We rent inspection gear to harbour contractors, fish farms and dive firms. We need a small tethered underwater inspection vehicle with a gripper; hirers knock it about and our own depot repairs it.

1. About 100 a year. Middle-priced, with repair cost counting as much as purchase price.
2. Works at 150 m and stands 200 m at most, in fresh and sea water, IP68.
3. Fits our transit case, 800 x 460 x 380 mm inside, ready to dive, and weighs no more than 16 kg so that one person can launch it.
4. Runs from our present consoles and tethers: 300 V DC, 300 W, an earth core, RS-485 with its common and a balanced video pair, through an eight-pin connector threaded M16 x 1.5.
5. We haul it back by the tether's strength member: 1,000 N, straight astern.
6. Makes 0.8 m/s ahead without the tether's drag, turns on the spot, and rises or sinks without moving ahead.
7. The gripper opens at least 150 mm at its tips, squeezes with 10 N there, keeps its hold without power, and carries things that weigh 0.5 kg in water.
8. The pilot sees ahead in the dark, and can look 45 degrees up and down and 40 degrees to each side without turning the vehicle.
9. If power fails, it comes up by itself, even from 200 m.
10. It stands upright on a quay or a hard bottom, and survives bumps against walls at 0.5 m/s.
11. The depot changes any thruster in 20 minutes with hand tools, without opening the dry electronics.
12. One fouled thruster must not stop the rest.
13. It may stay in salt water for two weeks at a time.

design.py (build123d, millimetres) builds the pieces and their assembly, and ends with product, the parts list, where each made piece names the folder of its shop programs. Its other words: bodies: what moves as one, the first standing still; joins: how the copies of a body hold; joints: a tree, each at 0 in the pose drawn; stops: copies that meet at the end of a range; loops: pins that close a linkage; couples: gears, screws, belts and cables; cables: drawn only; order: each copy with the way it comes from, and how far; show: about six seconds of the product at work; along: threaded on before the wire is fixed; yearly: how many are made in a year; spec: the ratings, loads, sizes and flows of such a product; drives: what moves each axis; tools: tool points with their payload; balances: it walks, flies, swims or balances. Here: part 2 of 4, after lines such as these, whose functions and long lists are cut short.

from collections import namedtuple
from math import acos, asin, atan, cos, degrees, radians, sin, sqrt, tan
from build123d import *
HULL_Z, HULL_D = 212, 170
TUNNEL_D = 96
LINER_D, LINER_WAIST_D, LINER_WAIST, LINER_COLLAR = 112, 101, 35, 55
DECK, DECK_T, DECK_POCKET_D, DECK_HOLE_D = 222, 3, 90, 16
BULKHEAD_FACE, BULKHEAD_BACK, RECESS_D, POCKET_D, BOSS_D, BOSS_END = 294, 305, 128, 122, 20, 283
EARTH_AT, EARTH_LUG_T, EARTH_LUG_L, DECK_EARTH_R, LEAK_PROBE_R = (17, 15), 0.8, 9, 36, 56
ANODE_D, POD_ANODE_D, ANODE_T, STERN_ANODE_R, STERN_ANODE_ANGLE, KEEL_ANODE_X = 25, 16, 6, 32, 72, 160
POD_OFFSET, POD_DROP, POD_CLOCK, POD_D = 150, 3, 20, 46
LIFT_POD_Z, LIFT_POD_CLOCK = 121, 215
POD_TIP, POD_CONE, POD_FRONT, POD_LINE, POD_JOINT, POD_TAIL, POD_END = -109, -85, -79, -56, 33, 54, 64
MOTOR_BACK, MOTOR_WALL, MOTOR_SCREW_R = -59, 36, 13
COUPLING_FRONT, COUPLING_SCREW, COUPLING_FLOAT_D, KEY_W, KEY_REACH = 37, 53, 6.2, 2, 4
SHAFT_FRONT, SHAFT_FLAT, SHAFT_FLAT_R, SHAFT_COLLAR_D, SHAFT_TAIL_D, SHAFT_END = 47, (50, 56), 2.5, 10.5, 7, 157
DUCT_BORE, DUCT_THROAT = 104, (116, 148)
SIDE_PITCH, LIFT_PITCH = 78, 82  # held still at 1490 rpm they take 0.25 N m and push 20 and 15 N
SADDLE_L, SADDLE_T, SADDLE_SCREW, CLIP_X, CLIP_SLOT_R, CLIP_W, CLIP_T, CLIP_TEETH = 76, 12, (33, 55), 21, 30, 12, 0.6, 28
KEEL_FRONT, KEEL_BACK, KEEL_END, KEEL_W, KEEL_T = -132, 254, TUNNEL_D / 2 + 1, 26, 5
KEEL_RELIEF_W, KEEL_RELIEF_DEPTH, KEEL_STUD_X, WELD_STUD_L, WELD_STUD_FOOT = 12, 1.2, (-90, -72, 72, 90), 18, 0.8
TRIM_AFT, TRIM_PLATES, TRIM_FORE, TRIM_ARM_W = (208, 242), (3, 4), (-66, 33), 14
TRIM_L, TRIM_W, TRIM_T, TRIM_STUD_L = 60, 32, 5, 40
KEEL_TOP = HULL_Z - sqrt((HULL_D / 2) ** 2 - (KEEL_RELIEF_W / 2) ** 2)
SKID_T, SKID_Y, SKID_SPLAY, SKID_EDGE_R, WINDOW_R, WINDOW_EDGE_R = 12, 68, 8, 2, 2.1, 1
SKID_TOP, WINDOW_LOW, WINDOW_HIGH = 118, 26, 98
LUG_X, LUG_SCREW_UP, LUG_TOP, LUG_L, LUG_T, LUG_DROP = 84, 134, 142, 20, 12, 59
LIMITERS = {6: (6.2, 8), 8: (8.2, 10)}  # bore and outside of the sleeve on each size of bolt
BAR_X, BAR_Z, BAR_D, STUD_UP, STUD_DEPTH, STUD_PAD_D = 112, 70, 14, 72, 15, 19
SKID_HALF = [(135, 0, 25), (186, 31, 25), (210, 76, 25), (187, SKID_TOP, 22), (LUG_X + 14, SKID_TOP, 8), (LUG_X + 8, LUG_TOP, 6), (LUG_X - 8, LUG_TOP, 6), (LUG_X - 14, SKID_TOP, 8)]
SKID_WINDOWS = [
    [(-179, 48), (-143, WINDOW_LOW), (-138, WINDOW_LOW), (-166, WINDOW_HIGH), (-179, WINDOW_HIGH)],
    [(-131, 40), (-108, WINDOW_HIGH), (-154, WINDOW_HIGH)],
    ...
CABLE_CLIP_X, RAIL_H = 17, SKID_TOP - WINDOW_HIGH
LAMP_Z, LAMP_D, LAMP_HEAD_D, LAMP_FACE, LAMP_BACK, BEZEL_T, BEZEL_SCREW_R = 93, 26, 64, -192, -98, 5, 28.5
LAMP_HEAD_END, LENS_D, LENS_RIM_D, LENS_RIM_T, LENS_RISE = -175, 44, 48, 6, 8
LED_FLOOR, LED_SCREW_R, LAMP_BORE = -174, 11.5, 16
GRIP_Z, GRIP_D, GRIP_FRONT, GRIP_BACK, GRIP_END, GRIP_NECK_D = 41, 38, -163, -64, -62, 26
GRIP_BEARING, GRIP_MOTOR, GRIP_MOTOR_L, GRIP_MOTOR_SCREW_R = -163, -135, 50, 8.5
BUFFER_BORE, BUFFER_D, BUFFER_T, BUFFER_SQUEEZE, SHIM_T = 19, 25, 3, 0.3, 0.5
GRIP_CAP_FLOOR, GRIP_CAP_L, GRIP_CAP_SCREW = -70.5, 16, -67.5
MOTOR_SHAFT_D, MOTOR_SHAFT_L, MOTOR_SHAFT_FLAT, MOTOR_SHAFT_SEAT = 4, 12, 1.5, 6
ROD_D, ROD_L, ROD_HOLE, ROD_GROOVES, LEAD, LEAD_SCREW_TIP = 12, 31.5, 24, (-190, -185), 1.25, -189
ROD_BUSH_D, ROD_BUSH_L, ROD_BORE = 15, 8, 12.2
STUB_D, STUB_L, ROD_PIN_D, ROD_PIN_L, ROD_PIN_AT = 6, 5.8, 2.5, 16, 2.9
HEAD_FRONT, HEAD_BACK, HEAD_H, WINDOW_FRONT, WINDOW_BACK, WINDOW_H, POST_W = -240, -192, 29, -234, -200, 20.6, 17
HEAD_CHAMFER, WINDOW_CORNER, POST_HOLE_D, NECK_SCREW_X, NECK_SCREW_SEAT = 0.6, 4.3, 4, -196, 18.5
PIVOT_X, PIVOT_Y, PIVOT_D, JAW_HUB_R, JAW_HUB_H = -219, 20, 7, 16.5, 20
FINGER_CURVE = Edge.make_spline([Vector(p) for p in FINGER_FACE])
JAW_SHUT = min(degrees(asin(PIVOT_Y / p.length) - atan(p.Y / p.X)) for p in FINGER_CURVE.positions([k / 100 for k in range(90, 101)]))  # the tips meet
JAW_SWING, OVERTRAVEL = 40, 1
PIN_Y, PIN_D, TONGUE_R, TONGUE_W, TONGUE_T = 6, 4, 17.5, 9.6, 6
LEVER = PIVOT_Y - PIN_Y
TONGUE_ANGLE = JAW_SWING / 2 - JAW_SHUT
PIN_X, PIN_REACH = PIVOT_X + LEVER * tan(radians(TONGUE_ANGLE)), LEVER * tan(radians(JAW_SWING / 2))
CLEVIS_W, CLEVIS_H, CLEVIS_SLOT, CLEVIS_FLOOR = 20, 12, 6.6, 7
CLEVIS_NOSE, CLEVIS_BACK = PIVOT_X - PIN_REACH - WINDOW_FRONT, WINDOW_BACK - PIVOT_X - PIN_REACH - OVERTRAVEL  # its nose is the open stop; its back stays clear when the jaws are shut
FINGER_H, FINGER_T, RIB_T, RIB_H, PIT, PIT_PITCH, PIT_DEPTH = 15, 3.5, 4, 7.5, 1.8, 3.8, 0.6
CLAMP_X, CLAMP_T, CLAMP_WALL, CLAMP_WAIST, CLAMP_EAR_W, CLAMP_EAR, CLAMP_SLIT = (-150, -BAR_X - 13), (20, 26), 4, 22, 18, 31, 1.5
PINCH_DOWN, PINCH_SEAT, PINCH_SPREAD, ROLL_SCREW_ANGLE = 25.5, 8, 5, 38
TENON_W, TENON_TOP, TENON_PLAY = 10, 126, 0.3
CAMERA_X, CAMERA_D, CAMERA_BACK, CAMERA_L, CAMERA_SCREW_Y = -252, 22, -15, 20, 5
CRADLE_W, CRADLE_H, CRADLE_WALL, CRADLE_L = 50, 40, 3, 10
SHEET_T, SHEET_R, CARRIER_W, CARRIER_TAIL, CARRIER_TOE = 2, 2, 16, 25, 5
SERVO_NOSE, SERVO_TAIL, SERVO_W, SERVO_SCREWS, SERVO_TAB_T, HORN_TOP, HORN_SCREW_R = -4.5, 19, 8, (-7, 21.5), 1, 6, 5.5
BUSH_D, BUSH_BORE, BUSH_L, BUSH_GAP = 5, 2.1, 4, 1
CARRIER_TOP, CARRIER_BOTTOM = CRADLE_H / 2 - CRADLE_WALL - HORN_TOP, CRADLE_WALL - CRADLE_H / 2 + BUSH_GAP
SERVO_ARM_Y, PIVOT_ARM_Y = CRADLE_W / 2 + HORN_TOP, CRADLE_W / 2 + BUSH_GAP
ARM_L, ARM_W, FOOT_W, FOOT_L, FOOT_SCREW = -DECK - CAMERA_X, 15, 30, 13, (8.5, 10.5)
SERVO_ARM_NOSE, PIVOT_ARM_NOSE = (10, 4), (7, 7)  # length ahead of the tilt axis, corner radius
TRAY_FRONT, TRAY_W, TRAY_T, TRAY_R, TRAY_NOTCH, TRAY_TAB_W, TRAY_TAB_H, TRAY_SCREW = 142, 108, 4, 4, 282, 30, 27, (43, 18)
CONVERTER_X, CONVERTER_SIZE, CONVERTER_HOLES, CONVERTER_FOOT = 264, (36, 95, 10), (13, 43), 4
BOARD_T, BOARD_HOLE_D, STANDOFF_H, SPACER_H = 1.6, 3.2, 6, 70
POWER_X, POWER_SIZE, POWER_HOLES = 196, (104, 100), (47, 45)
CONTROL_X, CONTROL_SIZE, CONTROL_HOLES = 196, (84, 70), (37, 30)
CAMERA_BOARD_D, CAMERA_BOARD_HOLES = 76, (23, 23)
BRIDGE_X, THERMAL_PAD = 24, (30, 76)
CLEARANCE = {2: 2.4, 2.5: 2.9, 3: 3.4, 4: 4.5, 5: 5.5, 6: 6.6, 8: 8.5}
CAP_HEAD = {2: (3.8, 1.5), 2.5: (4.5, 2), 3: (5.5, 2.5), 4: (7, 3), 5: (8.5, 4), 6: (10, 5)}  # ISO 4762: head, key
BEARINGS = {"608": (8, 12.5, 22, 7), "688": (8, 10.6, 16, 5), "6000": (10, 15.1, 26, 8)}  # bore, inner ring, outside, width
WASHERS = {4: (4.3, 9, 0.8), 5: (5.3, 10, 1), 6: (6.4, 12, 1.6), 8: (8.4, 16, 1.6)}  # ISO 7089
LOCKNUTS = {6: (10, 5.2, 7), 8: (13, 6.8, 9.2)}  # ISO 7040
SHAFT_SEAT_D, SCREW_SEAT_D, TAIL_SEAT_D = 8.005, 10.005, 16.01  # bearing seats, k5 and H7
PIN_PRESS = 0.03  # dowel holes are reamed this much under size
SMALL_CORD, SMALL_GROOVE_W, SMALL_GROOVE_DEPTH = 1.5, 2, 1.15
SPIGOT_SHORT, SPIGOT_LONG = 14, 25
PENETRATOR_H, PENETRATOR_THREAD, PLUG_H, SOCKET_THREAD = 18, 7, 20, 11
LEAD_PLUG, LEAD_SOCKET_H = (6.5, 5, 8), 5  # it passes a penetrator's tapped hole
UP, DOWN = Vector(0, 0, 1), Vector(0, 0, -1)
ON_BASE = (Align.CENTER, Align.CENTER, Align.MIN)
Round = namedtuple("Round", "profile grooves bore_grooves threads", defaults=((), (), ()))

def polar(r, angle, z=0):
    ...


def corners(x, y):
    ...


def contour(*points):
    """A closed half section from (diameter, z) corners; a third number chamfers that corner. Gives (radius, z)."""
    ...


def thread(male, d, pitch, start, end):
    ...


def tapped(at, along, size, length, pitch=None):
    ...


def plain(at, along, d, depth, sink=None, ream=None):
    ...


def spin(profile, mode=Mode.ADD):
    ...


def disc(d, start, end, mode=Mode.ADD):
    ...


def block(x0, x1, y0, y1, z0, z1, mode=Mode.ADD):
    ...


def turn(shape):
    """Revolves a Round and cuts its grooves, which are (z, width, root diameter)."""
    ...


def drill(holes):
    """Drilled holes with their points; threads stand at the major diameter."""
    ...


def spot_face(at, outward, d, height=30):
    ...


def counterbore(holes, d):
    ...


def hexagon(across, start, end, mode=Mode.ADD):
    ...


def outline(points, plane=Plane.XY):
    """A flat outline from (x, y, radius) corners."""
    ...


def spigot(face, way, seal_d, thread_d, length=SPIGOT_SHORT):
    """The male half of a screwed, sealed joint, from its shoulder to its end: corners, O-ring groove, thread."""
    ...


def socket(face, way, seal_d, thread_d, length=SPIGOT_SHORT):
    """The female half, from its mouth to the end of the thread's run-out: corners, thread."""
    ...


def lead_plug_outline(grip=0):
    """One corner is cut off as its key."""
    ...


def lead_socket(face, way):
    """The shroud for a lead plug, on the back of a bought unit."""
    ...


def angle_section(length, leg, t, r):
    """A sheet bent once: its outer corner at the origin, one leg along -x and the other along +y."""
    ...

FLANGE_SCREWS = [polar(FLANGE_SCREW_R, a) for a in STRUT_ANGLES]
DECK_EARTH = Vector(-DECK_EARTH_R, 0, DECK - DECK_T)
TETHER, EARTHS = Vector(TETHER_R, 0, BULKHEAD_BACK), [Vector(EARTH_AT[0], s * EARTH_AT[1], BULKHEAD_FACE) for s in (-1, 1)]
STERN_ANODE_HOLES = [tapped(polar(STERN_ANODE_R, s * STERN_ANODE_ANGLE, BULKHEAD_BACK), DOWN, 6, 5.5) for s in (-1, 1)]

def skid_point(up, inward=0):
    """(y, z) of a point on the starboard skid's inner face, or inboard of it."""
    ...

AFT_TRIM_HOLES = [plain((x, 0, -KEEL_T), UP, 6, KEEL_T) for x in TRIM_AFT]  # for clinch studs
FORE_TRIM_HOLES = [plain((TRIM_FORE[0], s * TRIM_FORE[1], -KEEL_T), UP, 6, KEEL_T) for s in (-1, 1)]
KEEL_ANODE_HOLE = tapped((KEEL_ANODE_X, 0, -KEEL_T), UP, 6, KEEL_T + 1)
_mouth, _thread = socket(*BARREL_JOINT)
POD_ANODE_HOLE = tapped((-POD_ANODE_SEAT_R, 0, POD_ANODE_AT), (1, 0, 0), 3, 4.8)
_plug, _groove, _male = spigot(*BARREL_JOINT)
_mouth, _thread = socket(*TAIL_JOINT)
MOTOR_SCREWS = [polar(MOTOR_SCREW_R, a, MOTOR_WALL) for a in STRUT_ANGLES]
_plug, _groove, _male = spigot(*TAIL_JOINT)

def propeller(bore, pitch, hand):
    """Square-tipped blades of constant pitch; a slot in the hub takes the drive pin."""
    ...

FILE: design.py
def make_port_propeller():
    return propeller(DUCT_BORE, SIDE_PITCH, 1)


def make_starboard_propeller():
    return propeller(DUCT_BORE, SIDE_PITCH, -1)


def make_lift_propeller():
    return propeller(TUNNEL_D, LIFT_PITCH, 1)


# ---------------------------------------------------------------- skids and clamps

SKID_BOLTS = [(s * x, up, LIMITERS[size][1] + 0.1) for x, up, size in ((LUG_X, LUG_SCREW_UP, 6), (BAR_X, STUD_UP, 8)) for s in (-1, 1)]


def skid_outline():
    return outline(SKID_HALF + [(-x, y, r) for x, y, r in SKID_HALF[::-1]])


def skid_windows():
    """They leave a round pad at each stud."""
    with BuildSketch() as sketch:
        add([outline([(x, y, 0) for x, y in window]) for window in SKID_WINDOWS])
        with Locations((-BAR_X, STUD_UP), (BAR_X, STUD_UP)):
            Circle(STUD_PAD_D / 2, mode=Mode.SUBTRACT)  # behind the washer
        fillet(sketch.vertices(), WINDOW_R)
    return sketch.faces()


def make_skid():
    """Faced to the length of its sleeves, which take the bolts' preload between washers."""
    with BuildPart() as part:
        extrude(skid_outline(), SKID_T)
        fillet(part.edges().filter_by(Plane.XY), SKID_EDGE_R)
        extrude(skid_windows(), SKID_T, dir=UP, mode=Mode.SUBTRACT)
        fillet([edge for face in part.faces().filter_by(Plane.XY) for wire in face.inner_wires() for edge in wire.edges()], WINDOW_EDGE_R)
        for x, y, d in SKID_BOLTS:
            with Locations((x, y)):
                Hole(d / 2)
    return part.part


STUD = skid_point(STUD_UP, WASHERS[8][2])
BAR_HALF = STUD.X + (STUD.Y - BAR_Z) * tan(radians(SKID_SPLAY))
BAR_HOLES = [tapped((0, s * STUD.X, STUD.Y - BAR_Z), (0, -s * cos(radians(SKID_SPLAY)), -sin(radians(SKID_SPLAY))), 8, STUD_DEPTH + 2) for s in (-1, 1)]
BAR_CROSS_HOLE = tapped((BAR_D / 2, 0, 0), (-1, 0, 0), 4, BAR_D + 1.5)


def cross_bar(holes):
    """Its ends are mitred to the skids' splay."""
    lean = BAR_D * tan(radians(SKID_SPLAY))
    with BuildPart() as part:
        Cylinder(BAR_D / 2, 3 * BAR_HALF, rotation=(90, 0, 0))
        with BuildSketch(Plane.YZ):
            Polygon((-BAR_HALF - lean, -BAR_D), (BAR_HALF + lean, -BAR_D), (BAR_HALF - lean, BAR_D), (lean - BAR_HALF, BAR_D), align=None)
        extrude(amount=BAR_D, both=True, mode=Mode.INTERSECT)
        drill(holes)
    return part.part


def make_front_bar():
    return cross_bar([*BAR_HOLES, BAR_CROSS_HOLE])


def make_rear_bar():
    return cross_bar(BAR_HOLES)


LAMP_UP, BAR_UP = LAMP_Z - GRIP_Z, BAR_Z - GRIP_Z
LAMP_RING_R = LAMP_D / 2 + CLAMP_WALL


def clamp_outline(on_bar):
    with BuildSketch() as sketch:
        Circle(GRIP_D / 2 + CLAMP_WALL)
        with Locations((LAMP_UP, 0)):
            Circle(LAMP_RING_R)
            if on_bar:  # the tenon stands in the keel and keeps the gripper from swinging about the bar
                Rectangle(TENON_TOP - LAMP_Z, TENON_W, align=(Align.MIN, Align.CENTER))
        Rectangle(LAMP_UP, CLAMP_WAIST, align=(Align.MIN, Align.CENTER))
        Rectangle(CLAMP_EAR, CLAMP_EAR_W, align=(Align.MAX, Align.CENTER))
        fillet(sketch.vertices().filter_by(lambda v: -CLAMP_EAR + 1 < v.X < LAMP_UP + LAMP_RING_R and abs(v.Y) > 1), 5.5)
        fillet(sketch.vertices().filter_by(lambda v: not -CLAMP_EAR + 1 < v.X < LAMP_UP + 1.5 * LAMP_RING_R), 1.5)
    return sketch.sketch


def pinch_screws(t):
    return [Vector(-PINCH_DOWN, PINCH_SEAT, t / 2 + s * PINCH_SPREAD) for s in (-1, 1)]


def pinch_holes(t):
    """Clear in the near ear, tapped in the far one."""
    across = Vector(0, -1, 0)
    return ([plain(p, across, CLEARANCE[4], PINCH_SEAT - CLAMP_SLIT / 2) for p in pinch_screws(t)],
            [tapped(p + across * PINCH_SEAT, across, 4, CLAMP_EAR_W / 2 + 1.5) for p in pinch_screws(t)])


ROLL_SCREW_HOLE = tapped(polar(GRIP_D / 2 + CLAMP_WALL, ROLL_SCREW_ANGLE, CLAMP_T[1] / 2), polar(-1, ROLL_SCREW_ANGLE), 4, CLAMP_WALL + 2)


def clamp_holes(t, on_bar):
    """On the rear clamp a second set screw keeps the jaws level while the pinch screws are tightened."""
    holes = [tapped((LAMP_UP, -LAMP_RING_R, t / 2), (0, 1, 0), 4, CLAMP_WALL + 2)]
    return holes + [plain((BAR_UP, 0, t), DOWN, CLEARANCE[4], t / 2), ROLL_SCREW_HOLE] * on_bar


def tool_clamp(t, on_bar):
    """Pinched on the gripper's tube; a set screw, reached through the starboard skid, holds the lamp in the upper ring."""
    with BuildPart() as part:
        extrude(clamp_outline(on_bar), t)
        for x, d in ((0, GRIP_D), (LAMP_UP, LAMP_D)):
            with Locations((x, 0, 0)):
                Hole(d / 2)
        block(-CLAMP_EAR, 0, -CLAMP_SLIT / 2, CLAMP_SLIT / 2, 0, t, Mode.SUBTRACT)
        clear, tap = pinch_holes(t)
        counterbore(clear, 8)
        drill(tap)
        if on_bar:
            spot_face((BAR_UP, -CLAMP_WAIST, t / 2), (0, 1, 0), BAR_D + 0.2, 2 * CLAMP_WAIST)
        drill(clamp_holes(t, on_bar))
    return part.part


def make_front_clamp():
    return tool_clamp(CLAMP_T[0], False)


def make_rear_clamp():
    return tool_clamp(CLAMP_T[1], True)


# ---------------------------------------------------------------- lamp

LENS_SEAT = LAMP_FACE + LENS_RIM_T
LAMP_BODY = Round(
    contour((LAMP_HEAD_D, LAMP_FACE, 0.3), (LAMP_HEAD_D, LAMP_HEAD_END, 1), (40, -166), (34, -158), (34, CLAMP_X[0] - 1, 0.5), (LAMP_D - 0.05, CLAMP_X[0] - 1), (LAMP_D - 0.05, LAMP_BACK, 1),
            (10, LAMP_BACK), (10, LAMP_BACK - 10), (9, LAMP_BACK - 10), (9, LAMP_BACK - 12), (LAMP_BORE, LAMP_BACK - 12), (LAMP_BORE, LED_FLOOR), (40, LED_FLOOR), (40, LENS_SEAT), (LENS_RIM_D + 0.1, LENS_SEAT), (LENS_RIM_D + 0.1, LAMP_FACE, 0.5)),
    bore_grooves=[(LAMP_FACE + 2, SMALL_GROOVE_W, LENS_RIM_D + 2 * SMALL_GROOVE_DEPTH)], threads=[thread(False, 10, 1, LAMP_BACK, LAMP_BACK - 10)])
BEZEL_SCREWS = [polar(BEZEL_SCREW_R, a + 15, LAMP_FACE - 2.3) for a in range(0, 360, 90)]
LED_SCREWS = [Vector(0, s * LED_SCREW_R, LED_FLOOR) for s in (-1, 1)]
LAMP_HOLES = [tapped((p.X, p.Y, LAMP_FACE), UP, 2.5, 6.5) for p in BEZEL_SCREWS] + [tapped(p, UP, 2.5, 5.2) for p in LED_SCREWS]


def make_lamp_body():
    with BuildPart() as part:
        turn(LAMP_BODY)
        drill(LAMP_HOLES)
    return part.part


BEZEL = Round(contour((LAMP_HEAD_D, LAMP_FACE - BEZEL_T, 0.6), (LAMP_HEAD_D, LAMP_FACE, 0.3), (LENS_D + 0.4, LAMP_FACE), (LENS_D + 0.4, LAMP_FACE - 1.5), (LENS_D + 5, LAMP_FACE - BEZEL_T)))
BEZEL_HOLES = [plain(p, UP, CLEARANCE[2.5], 3) for p in BEZEL_SCREWS]


def make_lamp_bezel():
    with BuildPart() as part:
        turn(BEZEL)
        counterbore(BEZEL_HOLES, 5)
    return part.part


REFLECTOR = Round(contour((39.9, LENS_SEAT + 0.1, 0.3), (39.9, LED_FLOOR, 0.6), (31, LED_FLOOR), (31, LED_FLOOR - 2), (37.5, LENS_SEAT + 0.1)))


def make_reflector():
    with BuildPart() as part:
        turn(REFLECTOR)
    return part.part


def make_lens():
    with BuildPart() as part:
        with BuildSketch(Plane.XZ):
            with BuildLine():
                Polyline((0, LAMP_FACE - LENS_RISE), *contour((0, LENS_SEAT), (LENS_RIM_D, LENS_SEAT, 0.6), (LENS_RIM_D, LAMP_FACE), (LENS_D, LAMP_FACE)))
                TangentArc((0, LAMP_FACE - LENS_RISE), (LENS_D / 2, LAMP_FACE), tangent=(1, 0))
            make_face()
        revolve(axis=Axis.Z)
    return part.part


def make_led_module():
    with BuildPart() as part:
        disc(30, LED_FLOOR - BOARD_T, LED_FLOOR)
        with Locations((0, 0, LED_FLOOR - BOARD_T - 0.75)), PolarLocations(8, 4, start_angle=45):
            Box(3.5, 3.5, 1.5)
        lead_socket(LED_FLOOR, 1)
        with Locations(*LED_SCREWS):
            Hole(CLEARANCE[2.5] / 2)
    return part.part


# ---------------------------------------------------------------- gripper

GRIP_SEAL_D, GRIP_RELIEF_D = 34, 35
NECK_JOINT = (GRIP_FRONT, 1, GRIP_SEAL_D, 33, SPIGOT_LONG)
_front, _thread = socket(*NECK_JOINT)
GRIP_TUBE = Round(contour((GRIP_D - 0.04, GRIP_FRONT, 0.3), (GRIP_D - 0.04, GRIP_BACK, 0.3), (GRIP_RELIEF_D, GRIP_BACK, 0.3), (GRIP_RELIEF_D, GRIP_BACK - 8), (GRIP_SEAL_D, GRIP_BACK - 10),
                          (GRIP_SEAL_D, GRIP_BACK - GRIP_CAP_L - 1), (_front[-1][0], GRIP_BACK - GRIP_CAP_L - 1), *_front[-2::-1]), threads=[_thread])
GRIP_TUBE_HOLES = [plain((0, s * GRIP_D / 2, GRIP_CAP_SCREW), (0, -s, 0), CLEARANCE[3], 3) for s in (-1, 1)]


def make_gripper_tube():
    with BuildPart() as part:
        turn(GRIP_TUBE)
        drill(GRIP_TUBE_HOLES)
    return part.part


GRIP_CAP = Round(
    contour((GRIP_SEAL_D - 0.1, GRIP_BACK - GRIP_CAP_L, 0.5), (GRIP_SEAL_D - 0.1, GRIP_BACK - 8), (GRIP_RELIEF_D - 0.1, GRIP_BACK - 7.5), (GRIP_RELIEF_D - 0.1, GRIP_BACK), (GRIP_D - 0.1, GRIP_BACK, 0.3), (GRIP_D - 0.1, GRIP_END, 0.8),
            (10, GRIP_END), (10, GRIP_CAP_FLOOR), (27, GRIP_CAP_FLOOR), (27, GRIP_BACK - GRIP_CAP_L, 0.5)),
    [(GRIP_BACK - 13.5, SMALL_GROOVE_W, GRIP_SEAL_D - 2 * SMALL_GROOVE_DEPTH)], threads=[thread(False, 10, 1, GRIP_END, GRIP_CAP_FLOOR)])
GRIP_CAP_HOLES = [tapped((0, s * (GRIP_RELIEF_D - 0.1) / 2, GRIP_CAP_SCREW), (0, -s, 0), 3, 5.5) for s in (-1, 1)]


def make_gripper_cap():
    """Pushed straight in, so that the motor's lead isn't wrung, and kept by two screws outside its O-ring. The lead's slack lies in its hollow."""
    with BuildPart() as part:
        turn(GRIP_CAP)
        drill(GRIP_CAP_HOLES)
    return part.part


# The lead screw's bearing floats between two rubber buffers, 830 N/mm, which stop the motor's rotor at either end of the stroke with 520 N at most.
BEARING_BACK, BUFFER_GAP = GRIP_BEARING + BEARINGS["6000"][3], BUFFER_T - BUFFER_SQUEEZE
BUFFERS = [GRIP_BEARING - SHIM_T - BUFFER_GAP, BEARING_BACK + SHIM_T]
SHIMS = [GRIP_BEARING - SHIM_T, BEARING_BACK, BUFFERS[1] + BUFFER_GAP]
CARRIER_FRONT, CARRIER_FLANGE, NECK_FRONT = SHIMS[2] + SHIM_T, GRIP_FRONT + SPIGOT_LONG, WINDOW_BACK + 0.5
_plug, _groove, _male = spigot(*NECK_JOINT)
GRIP_NECK = Round(
    contour((20, NECK_FRONT, 0.7), (20, HEAD_BACK), (GRIP_NECK_D, HEAD_BACK, 0.5), (GRIP_NECK_D, GRIP_FRONT - 8), (GRIP_D - 0.1, GRIP_FRONT - 5), (GRIP_D - 0.1, GRIP_FRONT, 0.3), *_plug,
            (28, CARRIER_FLANGE), (28, CARRIER_FLANGE - 10), (26.9, CARRIER_FLANGE - 10), (26.9, CARRIER_FLANGE - 12), (26.01, CARRIER_FLANGE - 12.7), (26.01, BUFFERS[0]),
            (ROD_BORE, BUFFERS[0], 0.5), (ROD_BORE, NECK_FRONT + ROD_BUSH_L), (ROD_BUSH_D, NECK_FRONT + ROD_BUSH_L), (ROD_BUSH_D, NECK_FRONT, 0.3)),
    [_groove, (HEAD_BACK - SMALL_GROOVE_W, SMALL_GROOVE_W, 18.4)], [(z, SMALL_GROOVE_W, ROD_D + 2 * SMALL_GROOVE_DEPTH) for z in ROD_GROOVES],
    [thread(True, 20, 1, NECK_FRONT, HEAD_BACK - SMALL_GROOVE_W), _male, thread(False, 28, 1, CARRIER_FLANGE, CARRIER_FLANGE - 10)])


def make_gripper_neck():
    """Seals the rod, and guides the lead screw's bearing."""
    with BuildPart() as part:
        turn(GRIP_NECK)
    return part.part


ROD_BUSH = Round(contour((ROD_D + 0.1, 0, 0.4), (ROD_BUSH_D + 0.08, 0), (ROD_BUSH_D + 0.08, ROD_BUSH_L, 0.4), (ROD_D + 0.1, ROD_BUSH_L)))


def make_rod_bush():
    """Guides the bronze rod and keeps it off the aluminium in the wet."""
    with BuildPart() as part:
        turn(ROD_BUSH)
    return part.part


CARRIER_WALL = GRIP_MOTOR - 2.5
MOTOR_CARRIER = Round(
    contour((25.8, CARRIER_FRONT, 0.2), (25.8, CARRIER_FLANGE - 8.5), (28, CARRIER_FLANGE - 8.5, 0.7), (28, CARRIER_FLANGE), (30, CARRIER_FLANGE), (30, GRIP_MOTOR, 0.5), (7.05, GRIP_MOTOR, 0.3), (7.05, CARRIER_WALL),
            (23.2, CARRIER_WALL), (23.2, CARRIER_FRONT)),
    [(CARRIER_FLANGE - 2, 2, 26.5)], threads=[thread(True, 28, 1, CARRIER_FLANGE - 8.5, CARRIER_FLANGE - 2)])
GRIP_MOTOR_SCREWS = [Vector(0, s * GRIP_MOTOR_SCREW_R, CARRIER_WALL) for s in (-1, 1)]
CARRIER_HOLES = [plain((p.X, p.Y, GRIP_MOTOR), DOWN, CLEARANCE[3], 3) for p in GRIP_MOTOR_SCREWS]


def make_motor_carrier():
    """Holds the gearmotor. Screwed down to its flange, it gives the buffers their squeeze."""
    with BuildPart() as part:
        turn(MOTOR_CARRIER)
        drill(CARRIER_HOLES)
    return part.part


LEAD_HUB_END, BROACH_PILOT_D = CARRIER_WALL - 4.7, 2 * MOTOR_SHAFT_FLAT
BROACH_FLOOR = LEAD_HUB_END - MOTOR_SHAFT_SEAT - 3
LEAD_SCREW = Round(
    contour((0, LEAD_SCREW_TIP), (8, LEAD_SCREW_TIP, 0.9), (8, GRIP_BEARING - 2.9), (SCREW_SEAT_D, GRIP_BEARING - 2.9, 0.3), (SCREW_SEAT_D, BEARING_BACK), (14, BEARING_BACK), (14, LEAD_HUB_END, 0.5),
            (BROACH_PILOT_D, LEAD_HUB_END, 0.7), (BROACH_PILOT_D, BROACH_FLOOR), (0, BROACH_FLOOR - 0.3 * BROACH_PILOT_D)),
    [(GRIP_BEARING - 1.05, 1.05, 8)], threads=[thread(True, 8, LEAD, LEAD_SCREW_TIP, GRIP_BEARING - 4.7)])  # groove to DIN 6799


def flatted_shaft(play):
    """The section of the gearmotor's shaft, 4 with a flat at 3.5."""
    with BuildSketch() as sketch:
        Circle(MOTOR_SHAFT_D / 2 + play)
        with Locations((MOTOR_SHAFT_FLAT + play, 0)):
            Rectangle(MOTOR_SHAFT_D, MOTOR_SHAFT_D, align=(Align.MIN, Align.CENTER), mode=Mode.SUBTRACT)
    return sketch.sketch


def make_lead_screw():
    """Its hub slides on the gearmotor's shaft and is driven by the flat."""
    with BuildPart() as part:
        turn(LEAD_SCREW)
        extrude(Pos(0, 0, LEAD_HUB_END) * flatted_shaft(0.02), -MOTOR_SHAFT_SEAT, mode=Mode.SUBTRACT)
    return part.part


ROD_FRONT = PIN_X + CLEVIS_BACK
ROD_BACK = ROD_FRONT + ROD_L
ROD_THREAD_END = ROD_BACK - ROD_HOLE + 3
PUSH_ROD = Round(
    contour((0, ROD_FRONT - STUB_L), (STUB_D - 0.04, ROD_FRONT - STUB_L, 0.4), (STUB_D - 0.04, ROD_FRONT), (ROD_D - 0.05, ROD_FRONT, 0.5), (ROD_D - 0.05, ROD_BACK, 0.8),
            (8, ROD_BACK), (8, ROD_THREAD_END), (6.8, ROD_THREAD_END), (6.8, ROD_BACK - ROD_HOLE), (0, ROD_BACK - ROD_HOLE)),
    threads=[thread(False, 8, LEAD, ROD_BACK, ROD_THREAD_END)])
ROD_HOLES = [plain((0, STUB_D / 2, ROD_FRONT - ROD_PIN_AT), (0, -1, 0), ROD_PIN_D, STUB_D + 1)]


def make_push_rod():
    """Bronze, so that it is the lead screw's nut as well. A cross pin ties it to the clevis and keeps it from turning."""
    with BuildPart() as part:
        turn(PUSH_ROD)
        drill(ROD_HOLES)
    return part.part


CLEVIS_PIN_HOLES = [plain((0, s * PIN_Y, CLEVIS_H / 2), DOWN, PIN_D - 0.2, CLEVIS_H + 1, ream=PIN_D - PIN_PRESS) for s in (-1, 1)]
CLEVIS_ROD_HOLES = [plain((CLEVIS_BACK, 0, 0), (-1, 0, 0), STUB_D - 0.2, STUB_L + 2, ream=STUB_D), plain((CLEVIS_BACK - ROD_PIN_AT, CLEVIS_W / 2, 0), (0, -1, 0), ROD_PIN_D, CLEVIS_W + 1)]


def make_clevis():
    with BuildPart() as part:
        block(-CLEVIS_NOSE, CLEVIS_BACK, -CLEVIS_W / 2, CLEVIS_W / 2, -CLEVIS_H / 2, CLEVIS_H / 2)
        block(-CLEVIS_NOSE, CLEVIS_FLOOR, -CLEVIS_W, CLEVIS_W, -CLEVIS_SLOT / 2, CLEVIS_SLOT / 2, Mode.SUBTRACT)
        drill([*CLEVIS_PIN_HOLES, *CLEVIS_ROD_HOLES])
    return part.part


HEAD_HALF = [(HEAD_FRONT, 14, 3), (PIVOT_X - 3, 31, 6), (HEAD_BACK, 18, 3)]
HEAD_HOLES = [tapped((HEAD_BACK, 0, 0), (-1, 0, 0), 20, 10, 1)]
POST_HOLE = plain((HEAD_FRONT, 0, 0), (1, 0, 0), POST_HOLE_D, WINDOW_FRONT - HEAD_FRONT + 1)
NECK_SCREW_HOLE = tapped((NECK_SCREW_X, -NECK_SCREW_SEAT, 0), (0, 1, 0), 3, NECK_SCREW_SEAT - 8)
ANODE_HOLE = tapped((PIVOT_X + 4, 0, -HEAD_H / 2), UP, 6, 6.5)
PIVOT_HOLES = [hole for y in (-PIVOT_Y, PIVOT_Y) for hole in (plain((PIVOT_X, y, HEAD_H / 2), DOWN, 4.1, HEAD_H / 2), tapped((PIVOT_X, y, -HEAD_H / 2), UP, 4, 6))]


def head_outline():
    return outline([(x, -y, r) for x, y, r in HEAD_HALF] + HEAD_HALF[::-1])


def head_window(front):
    """The room for the hubs, as x and z."""
    return [(x, z, WINDOW_CORNER) for x, z in ((front, -WINDOW_H / 2), (WINDOW_BACK, -WINDOW_H / 2), (WINDOW_BACK, WINDOW_H / 2), (front, WINDOW_H / 2))]


def make_gripper_head():
    """A screw in its side locks it on the neck; silt flushes out through the hole in its post."""
    with BuildPart() as part:
        extrude(head_outline(), HEAD_H / 2, both=True)
        chamfer(part.edges().filter_by(Plane.XY), HEAD_CHAMFER)
        extrude(outline(head_window(WINDOW_FRONT), Plane.XZ), 2 * PIVOT_Y, both=True, mode=Mode.SUBTRACT)
        for s in (-1, 1):
            extrude(outline(head_window(HEAD_FRONT - 6), Plane.XZ.offset(s * POST_W / 2)), s * 2 * PIVOT_Y, mode=Mode.SUBTRACT)
        counterbore([NECK_SCREW_HOLE], 6)
        drill([*PIVOT_HOLES, *HEAD_HOLES, POST_HOLE, ANODE_HOLE])
    return part.part


def finger_line(offset, steps=24):
    """Points along the finger, offset(u) outside its gripping face."""
    return [FINGER_CURVE.position_at(k / steps) + FINGER_CURVE.tangent_at(k / steps).cross(UP) * offset(k / steps) for k in range(steps + 1)]


def finger_strip(inner, outer):
    a, b = finger_line(inner), finger_line(outer)
    with BuildSketch() as sketch:
        with BuildLine():
            Spline(*a)
            Spline(*b)
            Line(a[0], b[0])
            Line(a[-1], b[-1])
        make_face()
    return sketch.sketch


PIT_COLUMNS = [-34 - PIT_PITCH * k for k in range(29)]
JAW_HOLES = [plain((0, 0, JAW_HUB_H / 2), DOWN, PIVOT_D - 0.2, JAW_HUB_H + 1, ream=PIVOT_D)]


def jaw_casting():
    """The starboard jaw about its pivot; turned over, it is the port jaw."""
    core, slot = PIVOT_Y - CLEVIS_W / 2 - 0.5, 270 + TONGUE_ANGLE
    first, last = 270 - JAW_SHUT, 270 + JAW_SWING - JAW_SHUT
    with BuildPart() as part:
        Cylinder(JAW_HUB_R, JAW_HUB_H)
        chamfer(part.edges().filter_by(GeomType.CIRCLE), 1.5)
        with BuildSketch():  # room for the clevis
            with BuildLine():
                arc = CenterArc((0, 0), core, first, last - first)
                Polyline(arc @ 0, arc @ 0 + polar(JAW_HUB_H, first - 90), polar(2 * JAW_HUB_H, slot), arc @ 1 + polar(JAW_HUB_H, last + 90), arc @ 1)
            make_face()
        extrude(amount=JAW_HUB_H, both=True, mode=Mode.SUBTRACT)
        with BuildSketch(Plane.XY.rotated((0, 0, slot))):  # slotted tongue
            Rectangle(TONGUE_R, TONGUE_W, align=(Align.MIN, Align.CENTER))
            with Locations((LEVER + 4.5, 0)):
                SlotCenterToCenter(10, PIN_D + 0.25, mode=Mode.SUBTRACT)
        extrude(amount=TONGUE_T / 2, both=True)
        fillet(part.edges().filter_by(GeomType.CIRCLE).filter_by(lambda edge: abs(edge.radius - core) < 0.01 and abs(edge.center().Z) < TONGUE_T), 0.5)
        extrude(finger_strip(lambda u: 0, lambda u: FINGER_T), FINGER_H / 2, both=True)
        extrude(finger_strip(lambda u: 1.5, lambda u: 2.5 + (FINGER_T + RIB_H - 2.5) * (1 - u ** 1.5)), RIB_T / 2, both=True)
        back = Edge.make_spline(finger_line(lambda u: FINGER_T))
        fillet([edge for edge in part.edges() if edge.length > back.length / 2 and back.distance_to(edge @ 0.5) < RIB_T], 0.6)
        fillet([edge for edge in part.edges() if abs(Vector(edge.center().X, edge.center().Y).length - JAW_HUB_R) < 0.01 and edge.center().X < -0.8 * JAW_HUB_R], 0.6)
        pits = [(x, FINGER_CURVE.intersect(Plane.YZ.offset(x))[0].Y + PIT_DEPTH - 1, (row - 1.5) * (PIT_PITCH - 0.3)) for x in PIT_COLUMNS for row in range(4)]
        with Locations(*pits):
            Box(PIT, 2, PIT, mode=Mode.SUBTRACT)
    return part.part


def make_jaw():
    with BuildPart() as part:
        add(jaw_casting())
        drill(JAW_HOLES)
    return part.part


PIVOT_BUSH = Round(contour((4.1, -WINDOW_H / 2 + 0.02), (PIVOT_D - 0.06, -WINDOW_H / 2 + 0.02, 0.3), (PIVOT_D - 0.06, WINDOW_H / 2 - 0.02, 0.3), (4.1, WINDOW_H / 2 - 0.02)))


def make_pivot_bush():
    with BuildPart() as part:
        turn(PIVOT_BUSH)
    return part.part


# ---------------------------------------------------------------- camera and electronics

_side, _top = CRADLE_W / 2, CRADLE_H / 2

CRADLE_HOLES = [
    tapped((0, -_side, 0), (0, 1, 0), 2, CRADLE_WALL + 1), plain((0, 0, -_top), UP, BUSH_D - 0.2, CRADLE_WALL + 1, ream=BUSH_D),
    *[hole for s in (-HORN_SCREW_R, HORN_SCREW_R) for hole in (plain((0, s, _top), DOWN, CLEARANCE[2], CRADLE_WALL + 1), plain((0, _side, s), (0, -1, 0), CLEARANCE[2], CRADLE_WALL + 1), plain((0, -_side, s), (0, 1, 0), 4.2, CRADLE_WALL + 1))]]


def make_camera_cradle():
    """A slice of box tube: it tilts, and the carrier pans in it."""
    with BuildPart() as part:
        Box(CRADLE_L, CRADLE_W, CRADLE_H)
        Box(CRADLE_L, CRADLE_W - 2 * CRADLE_WALL, CRADLE_H - 2 * CRADLE_WALL, mode=Mode.SUBTRACT)
        drill(CRADLE_HOLES)
    return part.part


SERVO_WINDOW = (SERVO_NOSE - 0.2, SERVO_TAIL + 0.2, SERVO_W / 2 + 0.2)
CARRIER_TAPS = [*[tapped((x, 0, CARRIER_TOP), DOWN, 2, SHEET_T + 0.8) for x in SERVO_SCREWS], tapped((0, 0, CARRIER_BOTTOM), UP, 2, SHEET_T + 0.8)]
CARRIER_WEB_HOLES = [plain((CAMERA_BACK, s * CAMERA_SCREW_Y, 0), (1, 0, 0), CLEARANCE[2], SHEET_T + 0.5) for s in (-1, 1)]
LEAD_SLOT, LEAD_SLOT_Z = (8, 4), -1.5  # passes the camera's plug


def make_camera_carrier():
    t, r = SHEET_T, SHEET_R
    section = [(CARRIER_TAIL, CARRIER_TOP, 0), (CAMERA_BACK, CARRIER_TOP, r + t), (CAMERA_BACK, CARRIER_BOTTOM, r + t), (CARRIER_TOE, CARRIER_BOTTOM, 0),
               (CARRIER_TOE, CARRIER_BOTTOM + t, 0), (CAMERA_BACK + t, CARRIER_BOTTOM + t, r), (CAMERA_BACK + t, CARRIER_TOP - t, r), (CARRIER_TAIL, CARRIER_TOP - t, 0)]
    with BuildPart() as part:
        extrude(outline(section, Plane.XZ), CARRIER_W / 2, both=True)
        block(*SERVO_WINDOW[:2], -SERVO_WINDOW[2], SERVO_WINDOW[2], 0, CARRIER_TOP, Mode.SUBTRACT)
        with BuildSketch(Plane.YZ.offset(CAMERA_BACK)):
            with Locations((0, LEAD_SLOT_Z)):
                SlotOverall(*LEAD_SLOT, rotation=90)
        extrude(amount=t, mode=Mode.SUBTRACT)
        drill([*CARRIER_TAPS, *CARRIER_WEB_HOLES])
    return part.part


def arm_outline(nose, r):
    return [(-nose, -ARM_W / 2, r), (ARM_L - 18, -ARM_W / 2, 0), (ARM_L - 7, -FOOT_W / 2, 0), (ARM_L, -FOOT_W / 2, 0),
            (ARM_L, FOOT_W / 2, 0), (ARM_L - 7, FOOT_W / 2, 0), (ARM_L - 18, ARM_W / 2, 0), (-nose, ARM_W / 2, r)]


FOOT_HOLES = [plain((ARM_L, s * FOOT_SCREW[1], FOOT_SCREW[0]), (-1, 0, 0), CLEARANCE[3], SHEET_T + 0.5) for s in (-1, 1)]
SERVO_ARM_HOLES = [tapped((x, 0, 0), UP, 2, SHEET_T + 0.8) for x in SERVO_SCREWS]
PIVOT_ARM_HOLES = [plain((0, 0, 0), UP, BUSH_D - 0.2, SHEET_T + 1, ream=BUSH_D)]


def camera_arm(nose, corner):
    """The tilt axis is z; the foot is bent outward at x = ARM_L."""
    extrude(outline([(x + ARM_L, z, r) for x, z, r in angle_section(ARM_L + nose, FOOT_L, SHEET_T, SHEET_R)], Plane.XZ), FOOT_W / 2, both=True)
    extrude(outline(arm_outline(nose, corner)), FOOT_L, mode=Mode.INTERSECT)
    drill(FOOT_HOLES)


def make_servo_arm():
    with BuildPart() as part:
        camera_arm(*SERVO_ARM_NOSE)
        block(*SERVO_WINDOW[:2], -SERVO_WINDOW[2], SERVO_WINDOW[2], 0, SHEET_T, Mode.SUBTRACT)
        drill(SERVO_ARM_HOLES)
    return part.part


def make_pivot_arm():
    """Its nose is short and round, so that the panned camera passes it at any tilt."""
    with BuildPart() as part:
        camera_arm(*PIVOT_ARM_NOSE)
        drill(PIVOT_ARM_HOLES)
    return part.part


GIMBAL_BUSH = Round(contour((BUSH_BORE, 0), (8, 0), (8, BUSH_GAP - 0.3), (BUSH_D - 0.06, BUSH_GAP - 0.3), (BUSH_D - 0.06, BUSH_L, 0.2), (BUSH_BORE, BUSH_L)))


def make_gimbal_bush():
    with BuildPart() as part:
        turn(GIMBAL_BUSH)
    return part.part


POWER_POSTS = [(POWER_X + x, y) for x, y in corners(*POWER_HOLES)]
CONTROL_POSTS = [(CONTROL_X + x, y) for x, y in corners(*CONTROL_HOLES)]
CONVERTER_SCREWS = [(CONVERTER_X + x, y) for x, y in corners(*CONVERTER_HOLES)]
TRAY_HOLES = [tapped((x, y, TRAY_T), DOWN, 3, TRAY_T + 1) for x, y in POWER_POSTS + CONTROL_POSTS + CONVERTER_SCREWS]


def make_tray():
    """Two tabs bolt it to the bulkhead and lead the heat of converter and bridges there."""
    section = angle_section(BULKHEAD_FACE - TRAY_FRONT, TRAY_TAB_H, TRAY_T, TRAY_R)
    with BuildPart() as part:
        extrude(outline([(x + BULKHEAD_FACE, z, r) for x, z, r in section], Plane.XZ), TRAY_W / 2, both=True)
        block(TRAY_NOTCH, BULKHEAD_FACE, TRAY_TAB_W - TRAY_W / 2, TRAY_W / 2 - TRAY_TAB_W, 0, TRAY_TAB_H, Mode.SUBTRACT)
        drill([*TRAY_HOLES, *[plain((BULKHEAD_FACE, s * TRAY_SCREW[0], TRAY_SCREW[1] + TRAY_T / 2), (-1, 0, 0), CLEARANCE[4], TRAY_T + 1) for s in (-1, 1)]])
    return part.part


def square_board(size, holes):
    with BuildPart() as part:
        Box(*size, BOARD_T, align=ON_BASE)
        with Locations(*corners(*holes)):
            Hole(BOARD_HOLE_D / 2)
    return part.part


def make_power_board():
    return square_board(POWER_SIZE, POWER_HOLES)


def make_control_board():
    return square_board(CONTROL_SIZE, CONTROL_HOLES)


def make_camera_board():
    with BuildPart() as part:
        disc(CAMERA_BOARD_D, 0, BOARD_T)
        Hole(DECK_HOLE_D / 2)
        with Locations(*corners(*CAMERA_BOARD_HOLES)):
            Hole(BOARD_HOLE_D / 2)
    return part.part


# ---------------------------------------------------------------- bought parts


def make_cap_screw(size, length):
    head, key = CAP_HEAD[size]
    with BuildPart() as part:
        spin(contour((0, -length), (size, -length, 0.12 * size), (size, 0), (head, 0), (head, size, 0.08 * size), (0, size)))
        hexagon(key, 0.45 * size, size, Mode.SUBTRACT)
    return part.part


def make_flush_screw(size, length):
    with BuildPart() as part:
        spin(contour((0, -length), (size, -length, 0.1 * size), (size, -0.62 * size), (2.24 * size, 0), (0, 0)))
        hexagon(0.625 * size, -0.44 * size, 0, Mode.SUBTRACT)
    return part.part


def make_set_screw(size, length):
    with BuildPart() as part:
        spin(contour((0, -length), (size, -length, 0.1 * size), (size, 0), (0, 0)))
        hexagon(size / 2, -0.4 * length, 0, Mode.SUBTRACT)
    return part.part


def make_rod(d, start, end):
    with BuildPart() as part:
        spin(contour((0, start), (d, start, 0.08 * d), (d, end, 0.08 * d), (0, end)))
    return part.part


def make_ring(bore, d, start, end):
    with BuildPart() as part:
        spin(contour((bore, start), (d, start), (d, end), (bore, end)))
    return part.part


def make_washer(size):
    return make_ring(*WASHERS[size][:2], 0, WASHERS[size][2])


def make_locknut(size):
    across, nut, top = LOCKNUTS[size]
    with BuildPart() as part:
        hexagon(across, 0, nut)
        spin(contour((0, nut), (0.94 * across, nut), (0.94 * across, top, 0.8), (0, top)))
        Hole(size / 2)
    return part.part


def make_o_ring(bore, cord):
    with BuildPart() as part:
        Torus((bore + cord) / 2, cord / 2)
    return part.part


def make_bearing_ring(name, outer):
    bore, inner, d, width = BEARINGS[name]
    with BuildPart() as part:
        spin(contour((inner + 0.1, 0), (d, 0, 0.3), (d, width, 0.3), (inner + 0.1, width)) if outer else contour((bore, 0, 0.3), (inner, 0), (inner, width), (bore, width, 0.3)))
    return part.part


def make_clip(bore, d, gap):
    with BuildPart() as part:
        spin(contour((bore, 0), (d, 0), (d, 1), (bore, 1)))
        block(0, d, -gap / 2, gap / 2, 0, 1, Mode.SUBTRACT)
    return part.part


def make_shaft_seal():
    with BuildPart() as part:
        spin(contour((16.1, 0, 0.4), (16.1, 5), (14, 5), (14, 1.5), (10, 1.5), (9.5, 4.5), (7.8, 4), (8.6, 0)))
    return part.part


def make_standoff(height):
    with BuildPart() as part:
        hexagon(5, 0, height)
        disc(3, -4, 0)
        disc(3, height - 5, height, Mode.SUBTRACT)
    return part.part


def make_weld_stud(foot):
    with BuildPart() as part:
        spin(contour((0, -WELD_STUD_L), (6, -WELD_STUD_L, 0.6), (6, -WELD_STUD_FOOT), (foot, -WELD_STUD_FOOT), (foot, 0), (0, 0)))
    return part.part


def make_clinch_stud():
    with BuildPart() as part:
        spin(contour((0, 0), (6, 0), (6, TRIM_STUD_L, 0.6), (0, TRIM_STUD_L)))
    return part.part


def make_anode(d, size):
    hole, sink = CLEARANCE[size], 2.25 * size
    with BuildPart() as part:
        spin(contour((hole, 0), (d, 0), (d, ANODE_T, 1.5), (sink, ANODE_T), (hole, ANODE_T - (sink - hole) / 2)))
    return part.part


def make_penetrator():
    with BuildPart() as part:
        hexagon(14, 0, 13)
        spin(contour((0, -PENETRATOR_THREAD), (10, -PENETRATOR_THREAD, 0.6), (10, 13), (13, 13), (10, PENETRATOR_H), (0, PENETRATOR_H)))
        disc(5, -PENETRATOR_THREAD, 3, Mode.SUBTRACT)
        disc(7.2, 3, PENETRATOR_H, Mode.SUBTRACT)
    return part.part


def make_lead_plug():
    with BuildPart() as part:
        extrude(lead_plug_outline(PIN_PRESS), LEAD_PLUG[2])
    return part.part


def make_cable_socket(poles):
    with BuildPart() as part:
        hexagon(13, 0, 4)
        spin(contour((0, -SOCKET_THREAD), (10, -SOCKET_THREAD, 0.6), (10, 12, 0.6), (7, 12), (7, 4), (0, 4)))
        with PolarLocations(1.8, poles):
            disc(1.2, 4, 9)
    return part.part


def make_cable_plug(poles):
    with BuildPart() as part:
        spin(contour((0, 5), (6.9, 5, 0.5), (6.9, 12), (10, 12), (10, 5), (13, 5, 0.5), (13, 14, 0.5), (10, 14), (9, PLUG_H), (0, PLUG_H)))
        with PolarLocations(1.8, poles):
            disc(1.25, 5, 10, Mode.SUBTRACT)
    return part.part


def make_depth_sensor():
    with BuildPart() as part:
        hexagon(14, 0, 8)
        spin(contour((0, -SOCKET_THREAD), (10, -SOCKET_THREAD, 0.6), (10, 0), (0, 0)))
        disc(3, 5, 8, Mode.SUBTRACT)
    return part.part


def make_leak_probe():
    with BuildPart() as part:
        Box(6, 16, 2, align=ON_BASE)
    return part.part


def make_ring_terminal(size):
    with BuildPart() as part:
        disc(2 * size, 0, EARTH_LUG_T)
        block(0, size + EARTH_LUG_L, -2, 2, 0, EARTH_LUG_T)
        block(size + 3, size + EARTH_LUG_L, -2, 2, 0, 3.5)
        Hole(WASHERS[size][0] / 2)
    return part.part


def make_converter():
    """Its terminals lie under covers between the feet."""
    with BuildPart() as part:
        length, width, height = CONVERTER_SIZE
        Box(length, width, CONVERTER_FOOT, align=ON_BASE)
        Box(length, width - 18, height, align=ON_BASE)
        Box(length - 20, width, height + 2, align=ON_BASE)
        block(-length, length, 9 - width / 2, width / 2 - 9, height, height + 2, Mode.SUBTRACT)
        with Locations(*corners(*CONVERTER_HOLES)):
            Hole(CLEARANCE[3] / 2)
    return part.part


def make_vent_plug():
    with BuildPart() as part:
        hexagon(13, 0, 5)
        spin(contour((0, -10), (10, -10, 0.6), (10, 5), (12, 5), (12, 12, 1), (0, 12)))
    return part.part


def make_bleed_valve():
    with BuildPart() as part:
        hexagon(10, 0, 4)
        spin(contour((0, -7), (6, -7, 0.6), (6, 7, 0.5), (4, 7), (4, 9), (5, 9), (4.5, 14, 0.5), (0, 14)))
    return part.part


def make_tether_socket():
    with BuildPart() as part:
        hexagon(22, 0, 6)
        spin(contour((10, -13), (16, -13, 1), (16, 6), (20, 6), (20, 24, 1), (15, 24), (15, 10), (0, 10), (0, 0), (10, 0)))
    return part.part


def make_eye_bolt():
    with BuildPart() as part:
        spin(contour((0, -13), (8, -13, 0.8), (8, 0), (20, 0), (20, 6, 2), (0, 6)))
        with Locations((0, 0, 18)):
            Torus(14, 4, rotation=(0, 90, 0))
    return part.part


def hose_clip(loop, at, angle, screw_d, teeth=()):
    """A worm-drive band: loop(grow) is its outline, the screw's housing stands at a point of it, and teeth are the places of its slots."""
    with BuildPart() as part:
        extrude(loop(CLIP_T), CLIP_W / 2, both=True)
        extrude(loop(0), CLIP_W / 2, both=True, mode=Mode.SUBTRACT)
        if teeth:
            with Locations(*teeth):
                Box(3, 1, CLIP_W - 5, mode=Mode.SUBTRACT)
        screw_plane = Plane(at + polar(screw_d / 2 + 0.3, angle), x_dir=polar(1, angle), z_dir=polar(1, angle + 90))
        with Locations(screw_plane):
            Cylinder(screw_d / 2, 1.6 * screw_d)
        with BuildSketch(screw_plane):
            RegularPolygon(0.44 * screw_d, 6, major_radius=False)
        extrude(amount=1.25 * screw_d)
    return part.part


def make_pod_clip():
    def loop(grow):
        r, x, y = POD_D / 2 + grow, CLIP_SLOT_R + grow, SADDLE_T / 2 + grow
        leave = degrees(atan(y / x) + acos(r / sqrt(x * x + y * y)))
        with BuildSketch() as sketch:
            with BuildLine():
                arc = CenterArc((0, 0), r, leave, 360 - 2 * leave)
                Polyline(arc @ 0, (x, y), (x, -y), arc @ 1)
            make_face()
        return sketch.sketch

    return hose_clip(loop, polar(POD_D / 2, -55), -55, 6.8, PolarLocations(POD_D / 2, CLIP_TEETH, 105, 180).local_locations)


def make_cable_clip():
    def loop(grow):
        with BuildSketch() as sketch:
            SlotCenterToCenter(SKID_T + 2, RAIL_H + 2 * grow)
        return sketch.sketch

    return hose_clip(loop, Vector(SKID_T / 2, RAIL_H / 2), 90, 5.4)


def make_thruster_motor():
    with BuildPart() as part:
        spin(contour((0, MOTOR_BACK), (35, MOTOR_BACK, 1), (35, 6), (32, 6), (32, POD_JOINT, 0.6), (19, POD_JOINT), (19, POD_JOINT + 1), (6.1, POD_JOINT + 1), (6.1, POD_JOINT - 12), (0, POD_JOINT - 12)))
        for p in MOTOR_SCREWS:
            spot_face((p.X, p.Y, POD_JOINT), DOWN, 3, 6)
        lead_socket(MOTOR_BACK, -1)
    return part.part


def make_thruster_motor_shaft():
    with BuildPart() as part:
        spin(contour((0, POD_JOINT - 11.95), (5.98, POD_JOINT - 11.95), (5.98, SHAFT_FRONT - 1, 0.4), (0, SHAFT_FRONT - 1)))
        block(-0.98, 0.98, 0, 3.8, COUPLING_FRONT + 1, SHAFT_FRONT - 2)
    return part.part


def make_gripper_motor():
    with BuildPart() as part:
        spin(contour((4.1, GRIP_MOTOR - 2), (7, GRIP_MOTOR - 2), (7, GRIP_MOTOR), (25, GRIP_MOTOR, 0.4), (25, GRIP_MOTOR + 21), (24.4, GRIP_MOTOR + 21), (24.4, GRIP_MOTOR + GRIP_MOTOR_L, 1), (0, GRIP_MOTOR + GRIP_MOTOR_L), (0, GRIP_MOTOR + 8), (4.1, GRIP_MOTOR + 8)))
        for p in GRIP_MOTOR_SCREWS:
            spot_face((p.X, p.Y, GRIP_MOTOR), UP, 3, 5)
        lead_socket(GRIP_MOTOR + GRIP_MOTOR_L, 1)
    return part.part


def make_gripper_motor_shaft():
    with BuildPart() as part:
        disc(MOTOR_SHAFT_D - 0.02, GRIP_MOTOR - 4, GRIP_MOTOR + 7.95)
        extrude(Pos(0, 0, GRIP_MOTOR - 4) * flatted_shaft(-0.01), 4 - MOTOR_SHAFT_L)
    return part.part


def make_servo():
    with BuildPart() as part:
        block(SERVO_NOSE, SERVO_TAIL, -SERVO_W / 2, SERVO_W / 2, -15, 2)
        block(SERVO_SCREWS[0] - 2.5, SERVO_SCREWS[1] + 2.5, -SERVO_W / 2, SERVO_W / 2, 0, SERVO_TAB_T)
        with Locations(*[(x, 0) for x in SERVO_SCREWS]):
            Hole(1.1)
        disc(4.1, -5, 2, Mode.SUBTRACT)
    return part.part


def make_servo_horn():
    with BuildPart() as part:
        disc(4, -4.95, HORN_TOP)
        with BuildSketch(Plane.XY.offset(HORN_TOP)):
            SlotCenterToCenter(2 * HORN_SCREW_R, 5.5, rotation=90)
        extrude(amount=-2)
        with Locations((0, HORN_SCREW_R), (0, -HORN_SCREW_R)):
            Hole(1)
    return part.part


def make_camera():
    with BuildPart() as part:
        spin(contour((0, 0), (CAMERA_D, 0, 0.5), (CAMERA_D, CAMERA_L - 4), (14, CAMERA_L - 2), (14, CAMERA_L, 0.5), (9, CAMERA_L), (7, CAMERA_L - 1), (0, CAMERA_L - 1)))
        for s in (-1, 1):
            spot_face((0, s * CAMERA_SCREW_Y, 0), UP, 2, 5)
    return part.part


def make_thermal_pad():
    with BuildPart() as part:
        Box(*THERMAL_PAD, STANDOFF_H + 0.8, align=ON_BASE)
    return part.part


# ---------------------------------------------------------------- places


def frame(origin, x, z):
    return Location(Plane(origin, x_dir=x, z_dir=z))


def seat(at, along):
    """The place of a screw whose shank points along."""
    return Location(Plane(Vector(at), z_dir=-Vector(along)))


def point(place, at):
    return list((place * Pos(Vector(at))).position)


def way(place, along):
    return list(Vector(point(place, along)) - place.position)


def lift(z):
    return Pos(0, 0, z)


def in_groove(groove):
    return lift(groove[0] + groove[1] / 2)


AFT, FORE = (frame((0, 0, HULL_Z), UP, (s, 0, 0)) for s in (1, -1))
POD_Y, POD_Z = POD_OFFSET * cos(radians(POD_DROP)), HULL_Z - POD_OFFSET * sin(radians(POD_DROP))
SIDE_PODS = [frame((0, s * POD_Y, POD_Z), UP, (1, 0, 0)) * Rot(0, 0, -s * POD_CLOCK) for s in (-1, 1)]
PODS = [*SIDE_PODS, lift(LIFT_POD_Z) * Rot(0, 0, LIFT_POD_CLOCK)]
SADDLES = [Pos(0, s * POD_Y, POD_Z) * Rot(0, 0, 90 + 90 * s) * Rot(POD_DROP, 0, 0) for s in (-1, 1)]
KEEL, COLLAR_PLACE = lift(KEEL_TOP), lift(KEEL_TOP - KEEL_RELIEF_DEPTH) * Rot(0, 0, 90)
KEEL_WEBS = [COLLAR_PLACE * Rot(0, 0, angle) * Rot(90, 0, 0) * lift(-KEEL_T / 2) for angle in (-90, 90)]
UNDER_KEEL = [KEEL * seat((x, 0, -KEEL_T), UP) for x in KEEL_STUD_X]
TRIM_STUDS = [KEEL * Pos(h.at) * Rot(180, 0, 90) for h in AFT_TRIM_HOLES + FORE_TRIM_HOLES]
CLINCHED = [stud * lift(sunk - KEEL_T) for stud, sunk in zip(TRIM_STUDS, [KEEL_RELIEF_DEPTH] * len(TRIM_AFT) + [0, 0])]
TRIM_NUTS = [stud * lift(count * TRIM_T) for stud, count in zip(TRIM_STUDS, (*TRIM_PLATES, 0, 0))]
# Each skid's inner face, with z pointing outward and x toward the stern to port, toward the bow to starboard.
SKID_FACES = [Rot(0, 0, turn_by) * Pos(0, -skid_point(0).X, skid_point(0).Y) * Rot(90 - SKID_SPLAY, 0, 0) for turn_by in (0, 180)]
SKIDS = [SKID_FACES[0], SKID_FACES[1] * lift(SKID_T) * Rot(0, 180, 0)]
LUGS = [face * Pos(s * LUG_X, LUG_SCREW_UP) for face in SKID_FACES for s in (-1, 1)]
STUDS = [face * Pos(s * BAR_X, STUD_UP) for face in SKID_FACES for s in (-1, 1)]
CABLE_CLIP = SKID_FACES[0] * frame((CABLE_CLIP_X, SKID_TOP - RAIL_H / 2, SKID_T / 2 - 1), UP, (1, 0, 0))
LAMP, GRIP = (frame((0, 0, z), UP, (1, 0, 0)) for z in (LAMP_Z, GRIP_Z))
CLAMPS = [GRIP * lift(x) for x in CLAMP_X]
HEAD = lift(GRIP_Z)
PIVOTS = [HEAD * Pos(PIVOT_X, s * PIVOT_Y) for s in (1, -1)]
ANODES = [place * seat(h.at, h.along) for place, h in ((KEEL, KEEL_ANODE_HOLE), (HEAD, ANODE_HOLE), *[(AFT, h) for h in STERN_ANODE_HOLES])]
POD_ANODE = seat(POD_ANODE_HOLE.at, POD_ANODE_HOLE.along)
GIMBAL = Pos(CAMERA_X, 0, HULL_Z)
SERVO_ARM, PIVOT_ARM = GIMBAL * frame((0, SERVO_ARM_Y, 0), (1, 0, 0), (0, 1, 0)), GIMBAL * frame((0, -PIVOT_ARM_Y, 0), (1, 0, 0), (0, -1, 0))
SERVOS = [SERVO_ARM * Rot(180, 0, 0), GIMBAL * lift(CARRIER_TOP)]
GIMBAL_BUSHES = [GIMBAL * seat((0, -CRADLE_W / 2, 0), (0, 1, 0)), GIMBAL * seat((0, 0, CARRIER_BOTTOM), UP)]
TRAY = lift(HULL_Z - TRAY_T / 2)
POWER = TRAY * Pos(POWER_X, 0, -STANDOFF_H) * Rot(180, 0, 0)
CONTROL = TRAY * Pos(CONTROL_X, 0, TRAY_T + STANDOFF_H)
CONVERTER = TRAY * Pos(CONVERTER_X, 0, TRAY_T)
CAMERA_BOARD = FORE * lift(DECK - DECK_T - SPACER_H) * Rot(180, 0, 0)
BOARD_HOLES = [board * Pos(x, y) for board, holes in ((POWER, POWER_HOLES), (CONTROL, CONTROL_HOLES), (CAMERA_BOARD, CAMERA_BOARD_HOLES)) for x, y in corners(*holes)]
LEAK_PROBE = AFT * Pos(-LEAK_PROBE_R, 0, BULKHEAD_FACE) * Rot(180, 0, 0)
EARTH_LUGS = [*[AFT * Pos(p) * Rot(180, 0, 0) for p in EARTHS], FORE * Pos(DECK_EARTH) * Rot(180, 0, -90)]
BOND_STUDS = [end * lift(LINER_WAIST_D / 2) for end in (AFT, FORE)]
BOND_LUGS = [stud * lift(WELD_STUD_FOOT) for stud in BOND_STUDS]
FLANGE_PLACES = [end * Pos(p) for end in (FORE, AFT) for p in FLANGE_SCREWS]
